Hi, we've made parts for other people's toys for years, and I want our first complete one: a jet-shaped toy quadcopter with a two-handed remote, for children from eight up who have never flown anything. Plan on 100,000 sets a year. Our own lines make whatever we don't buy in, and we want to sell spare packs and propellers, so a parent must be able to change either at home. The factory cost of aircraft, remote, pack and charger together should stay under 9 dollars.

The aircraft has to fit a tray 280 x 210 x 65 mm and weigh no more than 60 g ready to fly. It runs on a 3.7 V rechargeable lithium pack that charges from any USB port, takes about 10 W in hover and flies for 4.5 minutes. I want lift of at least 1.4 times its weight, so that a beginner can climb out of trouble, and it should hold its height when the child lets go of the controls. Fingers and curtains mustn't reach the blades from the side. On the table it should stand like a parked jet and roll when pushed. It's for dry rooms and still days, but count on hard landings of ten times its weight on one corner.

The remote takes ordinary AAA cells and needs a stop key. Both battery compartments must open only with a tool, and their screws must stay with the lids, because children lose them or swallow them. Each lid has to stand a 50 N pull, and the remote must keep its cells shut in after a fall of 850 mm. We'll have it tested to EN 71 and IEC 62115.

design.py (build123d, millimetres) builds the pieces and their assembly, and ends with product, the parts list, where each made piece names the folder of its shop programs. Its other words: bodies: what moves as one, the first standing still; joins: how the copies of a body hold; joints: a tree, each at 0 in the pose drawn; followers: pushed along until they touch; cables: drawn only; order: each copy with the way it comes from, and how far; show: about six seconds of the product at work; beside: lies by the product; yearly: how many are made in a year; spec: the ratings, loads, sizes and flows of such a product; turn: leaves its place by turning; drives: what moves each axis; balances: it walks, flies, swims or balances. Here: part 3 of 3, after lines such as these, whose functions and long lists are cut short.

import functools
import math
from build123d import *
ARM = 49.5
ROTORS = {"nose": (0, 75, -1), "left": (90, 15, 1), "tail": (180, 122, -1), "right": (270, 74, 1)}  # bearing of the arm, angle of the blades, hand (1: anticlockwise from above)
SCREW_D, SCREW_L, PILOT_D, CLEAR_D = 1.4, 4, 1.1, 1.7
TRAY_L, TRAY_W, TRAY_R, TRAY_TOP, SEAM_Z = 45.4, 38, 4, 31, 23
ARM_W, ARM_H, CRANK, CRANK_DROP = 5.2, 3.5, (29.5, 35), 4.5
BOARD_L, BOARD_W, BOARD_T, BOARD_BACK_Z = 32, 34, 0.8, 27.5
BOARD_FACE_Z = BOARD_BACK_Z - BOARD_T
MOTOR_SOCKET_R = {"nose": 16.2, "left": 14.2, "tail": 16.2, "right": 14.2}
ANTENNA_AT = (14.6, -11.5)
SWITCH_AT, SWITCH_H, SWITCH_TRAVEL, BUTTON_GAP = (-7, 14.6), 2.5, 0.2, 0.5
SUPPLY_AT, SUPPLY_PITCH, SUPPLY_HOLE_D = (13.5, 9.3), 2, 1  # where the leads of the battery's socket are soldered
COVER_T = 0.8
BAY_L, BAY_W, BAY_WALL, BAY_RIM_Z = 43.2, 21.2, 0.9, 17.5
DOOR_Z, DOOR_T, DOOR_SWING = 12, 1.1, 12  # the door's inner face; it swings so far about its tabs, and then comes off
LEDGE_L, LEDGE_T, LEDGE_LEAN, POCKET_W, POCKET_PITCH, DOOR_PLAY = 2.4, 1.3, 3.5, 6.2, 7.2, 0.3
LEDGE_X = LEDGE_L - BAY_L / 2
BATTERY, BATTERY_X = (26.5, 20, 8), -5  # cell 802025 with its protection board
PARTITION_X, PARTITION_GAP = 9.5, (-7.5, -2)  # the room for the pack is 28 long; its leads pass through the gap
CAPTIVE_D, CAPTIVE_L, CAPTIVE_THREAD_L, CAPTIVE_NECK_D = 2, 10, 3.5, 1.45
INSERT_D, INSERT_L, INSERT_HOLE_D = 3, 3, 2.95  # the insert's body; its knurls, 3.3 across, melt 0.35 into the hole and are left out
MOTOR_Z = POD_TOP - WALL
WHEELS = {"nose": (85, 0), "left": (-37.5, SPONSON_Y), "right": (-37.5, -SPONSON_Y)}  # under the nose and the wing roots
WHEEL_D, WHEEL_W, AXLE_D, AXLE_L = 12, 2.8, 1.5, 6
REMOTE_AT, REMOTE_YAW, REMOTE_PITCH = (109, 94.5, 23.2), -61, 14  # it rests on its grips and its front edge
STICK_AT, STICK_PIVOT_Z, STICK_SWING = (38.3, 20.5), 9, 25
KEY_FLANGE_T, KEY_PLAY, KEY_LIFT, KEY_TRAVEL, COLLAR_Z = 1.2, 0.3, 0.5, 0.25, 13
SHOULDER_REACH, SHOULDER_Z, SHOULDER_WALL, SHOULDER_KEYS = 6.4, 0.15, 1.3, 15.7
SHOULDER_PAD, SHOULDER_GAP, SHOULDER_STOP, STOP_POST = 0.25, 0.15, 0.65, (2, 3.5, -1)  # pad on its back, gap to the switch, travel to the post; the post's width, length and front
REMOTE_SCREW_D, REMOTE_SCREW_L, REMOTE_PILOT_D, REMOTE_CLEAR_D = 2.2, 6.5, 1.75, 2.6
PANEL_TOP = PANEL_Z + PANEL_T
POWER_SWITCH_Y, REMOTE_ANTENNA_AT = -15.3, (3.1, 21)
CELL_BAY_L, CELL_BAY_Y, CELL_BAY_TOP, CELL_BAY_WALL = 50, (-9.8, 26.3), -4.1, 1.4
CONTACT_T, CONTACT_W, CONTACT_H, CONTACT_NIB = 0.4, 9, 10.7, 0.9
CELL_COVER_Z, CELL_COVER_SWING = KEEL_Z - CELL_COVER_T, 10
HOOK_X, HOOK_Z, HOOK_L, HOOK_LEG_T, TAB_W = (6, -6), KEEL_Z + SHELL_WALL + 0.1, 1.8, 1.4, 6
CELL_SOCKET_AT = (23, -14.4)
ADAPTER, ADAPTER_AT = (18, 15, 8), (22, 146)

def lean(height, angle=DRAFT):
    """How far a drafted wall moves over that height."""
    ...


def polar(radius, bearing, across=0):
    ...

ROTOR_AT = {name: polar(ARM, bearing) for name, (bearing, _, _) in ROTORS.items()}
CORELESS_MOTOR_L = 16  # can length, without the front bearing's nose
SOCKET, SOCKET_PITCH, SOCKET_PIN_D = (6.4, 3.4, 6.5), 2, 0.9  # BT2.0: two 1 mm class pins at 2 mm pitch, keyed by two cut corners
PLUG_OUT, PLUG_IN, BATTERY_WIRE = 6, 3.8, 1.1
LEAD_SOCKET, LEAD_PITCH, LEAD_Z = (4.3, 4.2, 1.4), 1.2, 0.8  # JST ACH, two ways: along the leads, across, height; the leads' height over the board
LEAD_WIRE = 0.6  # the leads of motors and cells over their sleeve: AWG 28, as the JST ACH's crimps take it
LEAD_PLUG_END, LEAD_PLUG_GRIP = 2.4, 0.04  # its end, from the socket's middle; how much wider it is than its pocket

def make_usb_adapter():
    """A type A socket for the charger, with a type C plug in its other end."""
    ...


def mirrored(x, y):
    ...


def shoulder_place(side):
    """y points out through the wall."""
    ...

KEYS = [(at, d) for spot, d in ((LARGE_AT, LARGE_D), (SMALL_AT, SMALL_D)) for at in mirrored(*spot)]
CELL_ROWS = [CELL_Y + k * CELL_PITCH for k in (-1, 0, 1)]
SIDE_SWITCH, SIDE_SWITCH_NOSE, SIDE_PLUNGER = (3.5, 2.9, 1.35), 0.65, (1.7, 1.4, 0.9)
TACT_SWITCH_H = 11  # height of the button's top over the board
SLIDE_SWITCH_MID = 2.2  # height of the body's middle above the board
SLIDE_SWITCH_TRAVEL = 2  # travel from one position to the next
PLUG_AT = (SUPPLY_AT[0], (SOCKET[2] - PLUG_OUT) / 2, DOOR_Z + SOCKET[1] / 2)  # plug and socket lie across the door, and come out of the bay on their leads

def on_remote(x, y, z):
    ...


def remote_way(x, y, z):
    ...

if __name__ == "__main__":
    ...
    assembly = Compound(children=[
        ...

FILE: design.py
        Pos(ADAPTER_AT) * Rot(Z=REMOTE_YAW + 90) * make_usb_adapter(),  # USB adapter-1
    ])


# ---------------------------------------------------------------- product
def copies(piece, count, first=1):
    return [f"{piece}-{k}" for k in range(first, first + count)]


def made(folder, material, finish):
    return {"folder": folder, "material": material, "finish": finish}


def bought(name, material, finish, grams, **more):
    return {"bought": name, "material": material, "finish": finish, "grams": grams, **more}


def put(what, way, travel):
    return {"put": what, "from": way, "travel": travel}


def stick_joints(name, k):
    """Two axes at right angles, each centred by a spring in the module."""
    swing = {"type": "hinge", "at": on_remote(*mirrored(*STICK_AT)[k - 1], STICK_PIVOT_Z), "range": [-STICK_SWING, STICK_SWING]}
    return [{"name": f"{name} forward", "on": "frame", "moves": f"{name} gimbal", "axis": remote_way(-1, 0, 0), **swing, "holds_by": [f"Stick module-{k}", f"Stick gimbal-{k}"]},
            {"name": f"{name} sideways", "on": f"{name} gimbal", "moves": name, "axis": remote_way(0, 1, 0), **swing, "holds_by": [f"Stick gimbal-{k}", f"Stick lever-{k}"]}]


def shoulder_push(side):
    """Where a shoulder button meets its switch, and the way it is pressed."""
    place = shoulder_place(side) * Pos(0, -SHOULDER_REACH, PANEL_TOP + SIDE_SWITCH[2] / 2)
    return on_remote(*place.position), remote_way(*-place.y_axis.direction)


def motor_lead(name, side, colour):
    """Under the can, up between the prongs, along the arm's channel and into its plug."""
    bearing, plug = ROTORS[name][0], MOTOR_SOCKET_R[name] + LEAD_PLUG_END
    cap, riser, low, high = MOTOR_Z - CORELESS_MOTOR_L + 0.4, ARM - 5.3, SEAM_Z - CRANK_DROP + 1.3, SEAM_Z + 1.1
    route = [(ARM, cap, 0, -1), ((ARM + riser) / 2, cap - 2.65, -1, 0), (riser, cap, 0, 1), (riser, low - 2.7, 0, 1), (riser - 2.7, low, -1, 0), (CRANK[1] + 2, low, -1, 0),
             (sum(CRANK) / 2 + 0.4, (low + high) / 2, -0.75, 0.65), (CRANK[0] - 1.5, high, -1, 0), (plug + 5.5, high, -1, 0), (plug, BOARD_FACE_Z - LEAD_Z, -1, 0)]
    across = lambda r: side * (LEAD_PITCH if r == plug else LEAD_WIRE) / 2
    return {"d": LEAD_WIRE, "finish": f"{colour} plastic", "through": [["frame", [*polar(r, bearing, across(r)), z], [*polar(out, bearing), up]] for r, z, out, up in route]}


def supply_lead(side, colour):
    """From the flight board through the cover, across the bay and round into the socket: 30 long, so that the socket comes out of the bay."""
    x, y, bend = SUPPLY_AT[0] + side * SUPPLY_PITCH / 2, SUPPLY_AT[1], 3.1 * BATTERY_WIRE
    end, level, high = PLUG_AT[1] - SOCKET[2], PLUG_AT[2], SEAM_Z - COVER_T - 0.6
    route = [(y, BOARD_FACE_Z, 0, -1), (y, high + bend, 0, -1), (y - bend, high, -1, 0), (end, level + 2 * bend, -1, 0), (end - bend, level + bend, 0, -1), (end, level, 1, 0)]
    return {"d": BATTERY_WIRE, "finish": f"{colour} plastic", "through": [["frame", [x, at, z], [0, along, up]] for at, z, along, up in route]}


def battery_lead(side, colour):
    """From the plug round under the socket's leads, and through the partition to the pack."""
    x, bend = PLUG_AT[0] + side * SOCKET_PITCH / 2, 3.1 * BATTERY_WIRE
    end, level, turn = PLUG_AT[1] + PLUG_OUT, PLUG_AT[2], bend + (side + 1) * SOCKET_PITCH / 2
    z, y = BAY_RIM_Z + 1.2, PARTITION_GAP[1] + 1.6
    route = [([x, end, level], [0, 1, 0]), ([x, end + bend, level + bend], [0, 0, 1]), ([x, end, level + 2 * bend], [0, -1, 0]), ([x, y, z], [0, -1, 0]),
             ([x - turn, y - turn, z], [-1, 0, 0]), ([BATTERY_X + BATTERY[0] / 2, y - turn, z], [-1, 0, 0])]
    return {"d": BATTERY_WIRE, "finish": f"{colour} plastic", "through": [["frame", *point] for point in route]}


def antenna():
    """A quarter-wave wire from the board's back along the front wall of the tray."""
    (x, y), z = ANTENNA_AT, BOARD_BACK_Z + 1.9
    route = [([x, y, BOARD_BACK_Z], [0, 0, 1]), ([x + 1.9, y, z], [1, 0, 0]), ([x + 4.9, y + 3, z], [0, 1, 0]), ([x + 4.9, y + 22.5, z], [0, 1, 0])]
    return {"d": 0.6, "finish": "white plastic", "through": [["frame", *point] for point in route]}


def remote_antenna():
    (x, y), z = REMOTE_ANTENNA_AT, PANEL_TOP + 5
    route = [((x, y, PANEL_TOP), (0, 0, 1)), ((x, y + 5, z), (0, 1, 0)), ((x - 5, y + 12, z), (-1, 0, 0)), ((x - 14, y + 12, z), (-1, 0, 0))]
    return {"d": 0.6, "finish": "white plastic", "through": [["frame", on_remote(*at), remote_way(*way)] for at, way in route]}

def cell_lead(end, row, colour):
    """From its plug round the board's rear edge, and over the bay's lid to a contact's tag."""
    x, y, top = CELL_SOCKET_AT[0] + end * LEAD_PITCH / 2, CELL_SOCKET_AT[1] - LEAD_PLUG_END, PANEL_TOP + LEAD_Z
    z = CELL_BAY_TOP + CELL_BAY_WALL + 0.45
    bend = (top - z) / 2
    route = [((x, y, top), (0, -1, 0)), ((x, y - bend, z + bend), (0, 0, -1)), ((x, y, z), (0, 1, 0))]
    if end < 0:
        route += [((x - 10, CELL_ROWS[0] - 3, z), (-1, 0, 0)), ((0, CELL_ROWS[0] - 3, z), (-1, 0, 0))]
    route += [((end * (CELL_BAY_L - CONTACT_T) / 2, row - 1.2, z), (0, 1, 0))]
    return {"d": LEAD_WIRE, "finish": f"{colour} plastic", "through": [["frame", on_remote(*at), remote_way(*way)] for at, way in route]}


MOTOR_CW = "coreless motor 7 x 16, shaft 1, 3.7 V, 60000 rpm, clockwise, red and blue leads"
MOTOR_CCW = "coreless motor 7 x 16, shaft 1, 3.7 V, 60000 rpm, anticlockwise, white and black leads"
MODULE = "thumb stick module 15 x 15, two 10k potentiometers, centring springs"
TACT = "tactile switch 6 x 6 x 11, through-hole, 1.6 N"
POWER, SIDE = "tactile switch 4.2 x 3.2 x 2.5, surface mount, 1.6 N", "side-push tactile switch 3.5 x 2.9, surface mount with two pegs, 2.2 N"
SLIDE = "slide switch SPDT, 8.6 x 4.4, 2 mm travel, lever 4, right angle"
BLACK, REMOTE_BLACK, FOAM_BLACK, SILVER = "#1c1d20 plastic", "#2a2c31 plastic", "#17181a plastic", "#c4c7cb paint"
HANDED = {"nose": "CW-1", "left": "CCW-1", "tail": "CW-2", "right": "CCW-2"}
CANS, SHAFTS, PROPELLERS = ({name: f"{piece} {copy}" for name, copy in HANDED.items()} for piece in ("Motor can", "Motor shaft", "Propeller"))
KEY_CAPS = {"circle key": "Large button-1", "stop key": "Large button-2", "light key": "Small button-1", "take-off key": "Small button-2"}
STICKS, SHOULDERS = {"right stick": 1, "left stick": 2}, {"flip key": 1, "speed key": 2}
ABOVE, BELOW = [0, 0, 1], [0, 0, -1]
FACE_SIDE, KEEL_SIDE = remote_way(0, 0, 1), remote_way(0, 0, -1)
PUSHED = {  # place, way, plunger, button, the button's range, the switch's travel
    "power button": ([*SWITCH_AT, BOARD_FACE_Z - SWITCH_H], ABOVE, "Power plunger-1", "Power button-1", [0, BUTTON_GAP + SWITCH_TRAVEL], SWITCH_TRAVEL),
    **{name: (*shoulder_push(side), f"Side plunger-{k}", f"Shoulder button-{k}", [0, SHOULDER_GAP + SWITCH_TRAVEL], SWITCH_TRAVEL) for (name, k), side in zip(SHOULDERS.items(), (1, -1))},
    **{name: (on_remote(*at, PANEL_TOP + TACT_SWITCH_H), KEEL_SIDE, f"Switch plunger-{k}", key, [-KEY_LIFT, KEY_TRAVEL], KEY_TRAVEL)
       for k, ((name, key), (at, _)) in enumerate(zip(KEY_CAPS.items(), KEYS), 1)}}
REMOTE_COPIES = [copy for piece, count in {
    "Remote lower shell": 1, "Remote upper shell": 1, "Cell cover": 1, "Remote board": 1, "Stick module": 2, "Stick gimbal": 2, "Stick lever": 2, "Stick dome": 2, "Stick cap": 2, "Tactile switch": 4,
    "Switch plunger": 4, "Large button": 2, "Small button": 2, "Shoulder button": 2, "Side switch": 2, "Side plunger": 2, "Slide switch": 1, "Slide switch lever": 1, "Slider": 1, "Power LED": 1, "Cell": 3,
    "Bridge contact": 2, "Plus contact": 1, "Minus contact": 1, "Remote screw": 6}.items() for copy in copies(piece, count)] + ["Lead socket-5", "Lead plug-5", "Insert-2", "Captive screw-2"]
SPIN = lambda degrees: {f"{name} rotor": hand * degrees for name, (_, _, hand) in ROTORS.items()}

product = {
    "name": "Jet-shaped foam toy quadcopter",
    "yearly": 100000,
    "balances": True,
    "pieces": {
        "Body": made("body", "foam", FOAM_BLACK),
        "Fin": made("fin", "foam", FOAM_BLACK),
        "Canopy": made("canopy", "foam", SILVER),  # canopy and nozzles are sprayed
        "Nozzle": made("nozzle", "foam", SILVER),
        "Cross frame": made("cross_frame", "PP", BLACK),
        "Top plate": made("top_plate", "ABS", REMOTE_BLACK),
        "Belly cover": made("belly_cover", "PP", "#b9bcc0 plastic"),
        "Battery door": made("battery_door", "ABS", BLACK),
        "Battery cushion": made("battery_cushion", "foam", "dark grey plastic"),
        "Power button": made("power_button", "ABS", BLACK),
        "Propeller CW": made("propeller_cw", "PP", REMOTE_BLACK),
        "Propeller CCW": made("propeller_ccw", "PP", REMOTE_BLACK),
        "Gear leg": made("gear_leg", "ABS", BLACK),
        "Wheel": made("wheel", "PP", BLACK),
        "Flight board": made("flight_board", "FR4", "green"),
        "Barometer pad": made("barometer_pad", "foam", "dark grey plastic"),
        "Motor can CW": bought(MOTOR_CW, "steel, nickel plated", "nickel", 2.5),
        "Motor shaft CW": bought(MOTOR_CW, "stainless steel", "steel", 0.15),
        "Motor can CCW": bought(MOTOR_CCW, "steel, nickel plated", "nickel", 2.5),
        "Motor shaft CCW": bought(MOTOR_CCW, "stainless steel", "steel", 0.15),
        "Lead socket": bought("JST ACH socket BM02B-ACHSS, 2 pins, 1.2 pitch, 2 A", "pa6", "white plastic", 0.03),
        "Lead plug": bought("JST ACH plug ACHR-02V-S, crimped on its leads, 2 A", "pa6", "white plastic", 0.02),
        "Power switch": bought(POWER, "pa6", "steel", 0.04),
        "Power plunger": bought(POWER, "pom", "black plastic", 0.01),
        # The thermistor is on the pack's own protection board, which stops charge and discharge when the cell is hot
        "Battery": bought("lithium polymer battery 802025, 3.7 V, 300 mAh, 30C, with protection board and thermistor", "foil pouch, lithium polymer", "silver foil", 8.4),
        "Charger": bought("USB charger for one lithium polymer cell, 5 V in, 4.2 V 300 mA out, BT2.0 socket", "ABS", BLACK, 4),
        "USB adapter": bought("USB adapter, type A socket to type C plug", "ABS", BLACK, 3),
        "Battery socket": bought("BT2.0 socket on 30 mm leads, 2 pins, 9 A", "pa6", "white plastic", 0.2),
        "Battery plug": bought("BT2.0 battery plug, 2 pins, 9 A", "pa6", "white plastic", 0.25),
        "Screw": {"bought": f"TAPPING {SCREW_D}x{SCREW_L}", "finish": "blackened steel"},
        "Captive screw": bought(f"captive pan head screw M{CAPTIVE_D} x {CAPTIVE_L}, cross recess, necked, thread {CAPTIVE_THREAD_L} long", "steel", "blackened steel", 0.28,
                                threads=[{"male": True, "d": CAPTIVE_D, "pitch": 0.4, "from": [0, 0, CAPTIVE_THREAD_L - CAPTIVE_L], "to": [0, 0, -CAPTIVE_L]}]),
        "Insert": {"bought": f"INSERT M{CAPTIVE_D}x{INSERT_L}"},
        "Axle": bought(f"toy axle pin {AXLE_D} x {AXLE_L}, knurled at both ends", "steel, nickel plated", "nickel", 0.083),  # the knurls are drawn plain

        "Remote lower shell": made("remote_lower_shell", "ABS", REMOTE_BLACK),
        "Remote upper shell": made("remote_upper_shell", "ABS", REMOTE_BLACK),
        "Cell cover": made("cell_cover", "ABS", REMOTE_BLACK),
        "Stick dome": made("stick_dome", "ABS", "#0e0e10 plastic"),
        "Stick cap": made("stick_cap", "ABS", BLACK),
        "Large button": made("large_button", "ABS", BLACK),
        "Small button": made("small_button", "ABS", BLACK),
        "Shoulder button": made("shoulder_button", "ABS", BLACK),
        "Slider": made("slider", "ABS", BLACK),
        "Remote board": made("remote_board", "FR4", "green"),
        "Stick module": bought(MODULE, "zinc steel, acetal", "zinc steel", 3.8),
        "Stick gimbal": bought(MODULE, "pom", "white plastic", 0.25),
        "Stick lever": bought(MODULE, "pom", "black plastic", 0.15),
        "Tactile switch": bought(TACT, "pa6", "black plastic", 0.25),
        "Switch plunger": bought(TACT, "pom", "grey plastic", 0.106),
        "Side switch": bought(SIDE, "pa6", "steel", 0.03),
        "Side plunger": bought(SIDE, "pom", "black plastic", 0.003),
        "Slide switch": bought(SLIDE, "zinc steel", "zinc steel", 0.37),
        "Slide switch lever": bought(SLIDE, "pom", "black plastic", 0.04),
        "Power LED": bought("red LED, 3 mm, 2 V 5 mA, on a spacer", "epoxy", "#8a1410 plastic", 0.2),
        "Cell": {"bought": "CELL AAA"},
        "Bridge contact": bought("AAA battery contact, spring and nib", "spring steel, nickel plated", "nickel", 0.8, flexible=True),
        "Plus contact": bought("AAA battery contact, nib, solder tag", "steel, nickel plated", "nickel", 0.35),
        "Minus contact": bought("AAA battery contact, spring, solder tag", "spring steel, nickel plated", "nickel", 0.45, flexible=True),
        "Remote screw": {"bought": f"TAPPING {REMOTE_SCREW_D}x{REMOTE_SCREW_L}", "finish": "blackened steel"},
    },
    "bodies": {
        "frame": ["Body-1"],  # the remote's fixed pieces stand still too, and count to it
        **{f"{name} rotor": [SHAFTS[name], PROPELLERS[name]] for name in ROTORS},
        **{f"{name} wheel": [f"Wheel-{k}"] for k, name in enumerate(WHEELS, 1)},
        **{f"{name} gimbal": [f"Stick gimbal-{k}"] for name, k in STICKS.items()},
        **{name: [f"Stick lever-{k}", f"Stick dome-{k}", f"Stick cap-{k}"] for name, k in STICKS.items()},
        **{body: [copy] for name, (_, _, plunger, button, _, _) in PUSHED.items() for body, copy in ((name, button), (f"{name} switch", plunger))},
        "power slider": ["Slide switch lever-1", "Slider-1"],
    },
    "joins": [
        *[[copy, "Body-1", "glue"] for copy in copies("Fin", 2) + copies("Nozzle", 2) + copies("Gear leg", 3) + ["Canopy-1"]],
        *[[copy, "Cross frame-1", "snap"] for copy in CANS.values()],  # the bore's light grip keeps the can from turning
        *[[SHAFTS[name], PROPELLERS[name], "press"] for name in ROTORS],
        *[[f"Axle-{k}", f"Gear leg-{k}", "press"] for k in (1, 2, 3)],
        *[[copy, "Flight board-1", "solder"] for copy in copies("Lead socket", 4) + ["Power switch-1"]],
        ["Battery cushion-1", "Battery door-1", "glue"],
        ["Battery plug-1", "Battery socket-1", "press"], *[[f"Lead plug-{k}", f"Lead socket-{k}", "press"] for k in range(1, 6)],  # plugged in by hand and held by their contacts
        ["Insert-1", "Belly cover-1", "press"], ["Insert-2", "Remote lower shell-1", "press"],  # knurled, and set with heat down to a shoulder
        *[[copy, "Remote board-1", "solder"] for copy in copies("Stick module", 2) + copies("Tactile switch", 4) + copies("Side switch", 2) + ["Slide switch-1", "Power LED-1", "Lead socket-5"]],
        *[[f"{inner}-{k}", f"Stick dome-{k}", kind] for k in (1, 2) for inner, kind in (("Stick lever", "press"), ("Stick cap", "glue"))],
        ["Slide switch lever-1", "Slider-1", "press"],
        *[[copy, "Remote lower shell-1", "press"] for copy in copies("Bridge contact", 2) + ["Plus contact-1", "Minus contact-1"]],  # pushed into slots and shut in by the cell cover
    ],
    "joints": [
        *[{"name": f"{name} rotor", "type": "hinge", "on": "frame", "moves": f"{name} rotor", "at": [*at, MOTOR_Z], "axis": ABOVE} for name, at in ROTOR_AT.items()],
        *[{"name": f"{name} wheel", "type": "hinge", "on": "frame", "moves": f"{name} wheel", "at": [*at, WHEEL_D / 2], "axis": [0, 1, 0]} for name, at in WHEELS.items()],
        *[joint for name, k in STICKS.items() for joint in stick_joints(name, k)],
        *[{"name": body, "type": "slide", "on": "frame", "moves": body, "at": at, "axis": way, "range": span}
          for name, (at, way, _, _, stroke, travel) in PUSHED.items() for body, span in ((name, stroke), (f"{name} switch", [0, travel]))],
        {"name": "power slider", "type": "slide", "on": "frame", "moves": "power slider", "at": on_remote(0, POWER_SWITCH_Y, PANEL_TOP + SLIDE_SWITCH_MID), "axis": remote_way(1, 0, 0),
         "range": [0, SLIDE_SWITCH_TRAVEL]},
    ],
    "followers": [{"joint": f"{name} switch", "between": [plunger, button], "toward": -1} for name, (_, _, plunger, button, _, _) in PUSHED.items()],
    # A motor has 0.58 mN m/A and 0.58 ohm, its MOSFET 0.04 ohm; cell, protection, plug and shunt have 0.1 ohm. A propeller lifts 22 g with 0.9 mN m at 36,000 rpm.
    # At 3.7 V full throttle gives 35,000 rpm, 0.86 mN m and 1.55 A a motor: VBAT sags to 3.1 V, and the four lift 84 g (77 g at 3.5 V). Hover at 54.4 g takes 28,300 rpm and 0.56 mN m.
    "drives": [{"joint": f"{name} rotor", "by": [CANS[name], SHAFTS[name]], "rated": 0.0006, "peak": 0.0012, "speed": 210000} for name in ROTORS],
    # Rails of the aircraft: VBAT, 3.7 V from the battery, 3.0 A in hover and 6.2 A at full throttle, through plug and socket (9 A), their leads and the shunt R19; +2V8, 60 mA, from the regulator U5; Q5 cuts U6 off from it while U1 sleeps.
    # Motors nose and tail (clockwise), left and right (anticlockwise): 1.55 A each from VBAT, red or white on plus, by two leads and a keyed plug; Q1 to Q4 (5 A each) switch them to ground.
    # They have no brakes or encoders. The controller U1 reads the shunt through U6, and turns Q1 to Q4 off when a jammed rotor draws over 1 A more than the pulse widths call for, for 0.5 s.
    # Gyroscope and accelerometer U2, barometer U3, radio U4, power switch and lights are on the flight board, at pins of U1. The battery is charged outside the aircraft, on the USB charger.
    # Remote: 4.5 V, 40 mA from three AAA cells by two leads and a plug, a diode, the fuse F1 and the slide switch; +3V0 from its regulator. Its stop key sends the command that turns Q1 to Q4 off. When no signal comes for 1 s, U1 lands the aircraft and turns them off by itself.
    "cables": [
        *[motor_lead(name, side, colour) for name, (_, _, hand) in ROTORS.items() for side, colour in zip((1, -1), ("red", "blue") if hand < 0 else ("white", "black"))],
        *[lead(side, colour) for lead in (supply_lead, battery_lead) for side, colour in ((-1, "red"), (1, "black"))], antenna(),
        cell_lead(1, CELL_ROWS[0], "red"), cell_lead(-1, CELL_ROWS[2], "black"), remote_antenna(),
    ],
    "order": [
        {"put": ["Body-1"]},
        put(copies("Fin", 2) + ["Canopy-1"], ABOVE, 30),
        put(copies("Nozzle", 2), [-1, 0, 0], 15),
        {"group": "flight board", "steps": [{"put": ["Flight board-1"]}, put(["Power switch-1", "Power plunger-1"], BELOW, 10), put(copies("Lead socket", 4), BELOW, 10)]},
        {"group": "belly cover", "steps": [{"put": ["Belly cover-1"]}, put(["Insert-1"], ABOVE, 10), put(["Power button-1", "Barometer pad-1"], ABOVE, 15)]},
        {"group": "drive", "steps": [
            {"put": ["Cross frame-1"]},
            *[put([CANS[name], SHAFTS[name]], BELOW, 32) for name in ROTORS],
            put(["@flight board"], BELOW, 25),
            put(copies("Screw", 2, 5), BELOW, 25),
            put(copies("Lead plug", 4), BELOW, 25),
            put(["@belly cover"], BELOW, 25),
            put(copies("Screw", 4, 7), BELOW, 25)]},
        put(["@drive"], BELOW, 45),
        put(["Top plate-1"], ABOVE, 20),
        put(copies("Screw", 4), ABOVE, 20),
        put(list(PROPELLERS.values()), ABOVE, 30),
        *[step for k in (1, 2, 3) for step in (
            {"group": f"gear {k}", "steps": [{"put": [f"Gear leg-{k}"]}, put([f"Wheel-{k}"], BELOW, 15), put([f"Axle-{k}"], [0, 1, 0], 10)]},
            put([f"@gear {k}"], BELOW, 30))],
        {"group": "battery's plug", "steps": [{"put": ["Battery socket-1"]}, put(["Battery plug-1"], [0, 1, 0], 10)]},
        put(["Battery-1"], BELOW, 25),
        put(["@battery's plug"], BELOW, 25),
        {"group": "door", "steps": [{"put": ["Battery door-1"]}, put(["Battery cushion-1"], ABOVE, 10)]},
        {"put": ["@door"], "turn": {"at": [LEDGE_X, 0, DOOR_Z], "axis": [0, 1, 0], "angle": DOOR_SWING}, "path": [[LEDGE_L + 0.3, 0, -lean(LEDGE_L + 0.3, DOOR_SWING)], [0, 0, -20]]},
        put(["Captive screw-1"], BELOW, 20),
        {"group": "controls", "steps": [
            {"put": ["Remote board-1"]},
            *[put([f"Side switch-{k}", f"Side plunger-{k}"], FACE_SIDE, 20) for k in (1, 2)],
            put(["Power LED-1", "Lead socket-5"], FACE_SIDE, 20),
            *[put([f"Tactile switch-{k}", f"Switch plunger-{k}"], FACE_SIDE, 20) for k in (1, 2, 3, 4)],
            *[put([f"Stick module-{k}", f"Stick gimbal-{k}", f"Stick lever-{k}"], FACE_SIDE, 25) for k in (1, 2)],
            put(["Slide switch-1", "Slide switch lever-1"], FACE_SIDE, 20),
            put(["Slider-1"], remote_way(0, -1, 0), 15)]},
        {"group": "remote", "steps": [
            {"put": ["Remote lower shell-1"]},
            put(["Insert-2"], FACE_SIDE, 20),
            put(copies("Bridge contact", 2) + ["Plus contact-1", "Minus contact-1"], KEEL_SIDE, 35),  # their leads are soldered on now, while the tags lie open
            put(["@controls"], FACE_SIDE, 20),
            put(copies("Remote screw", 2, 5) + ["Lead plug-5"], FACE_SIDE, 25),
            put(copies("Stick dome", 2) + copies("Shoulder button", 2) + list(KEY_CAPS.values()), FACE_SIDE, 30),
            put(copies("Stick cap", 2), FACE_SIDE, 15),
            put(["Remote upper shell-1"], FACE_SIDE, 45),
            put(copies("Remote screw", 4), KEEL_SIDE, 45),
            put(copies("Cell", 3), KEEL_SIDE, 35),
            {"put": ["Cell cover-1"], "turn": {"at": on_remote(0, CELL_BAY_Y[1], HOOK_Z), "axis": remote_way(1, 0, 0), "angle": CELL_COVER_SWING},
             "path": [remote_way(0, -HOOK_L, -lean(HOOK_L, CELL_COVER_SWING)), remote_way(0, 0, -25)]},
            put(["Captive screw-2"], KEEL_SIDE, 25)]},
        put(["@remote"], remote_way(0, 1, 0)[:2] + [0], 150),
        put(["Charger-1"], ABOVE, 60),
        put(["USB adapter-1"], ABOVE, 60),
    ],
    "show": [
        {"move": {"power slider": SLIDE_SWITCH_TRAVEL, "power button": BUTTON_GAP + SWITCH_TRAVEL}, "seconds": 0.4},
        {"move": {"power button": 0}, "seconds": 0.2},
        {"light": True, "seconds": 0.3},
        {"move": {**SPIN(720), "left stick forward": STICK_SWING}, "seconds": 1.2},
        {"move": {**SPIN(3240), "left stick forward": 0, "right stick sideways": STICK_SWING}, "seconds": 1.5, "steady": True},
        {"move": {**SPIN(5760), "right stick sideways": -STICK_SWING}, "seconds": 1.5, "steady": True},
        {"move": {**SPIN(6480), "right stick sideways": 0, "stop key": KEY_TRAVEL}, "seconds": 1.2},
    ],
    "beside": REMOTE_COPIES + ["Charger-1", "USB adapter-1"],  # the remote is a unit of its own, held in the hands, that lies by the aircraft
    "spec": {"grams": 54.4, "volts": 3.7, "watts": 11.1, "run_hours": 0.075, "use": "toy",
             "loads": [{"on": copy, "newtons": 0.25, "way": ABOVE} for copy in CANS.values()]},
}
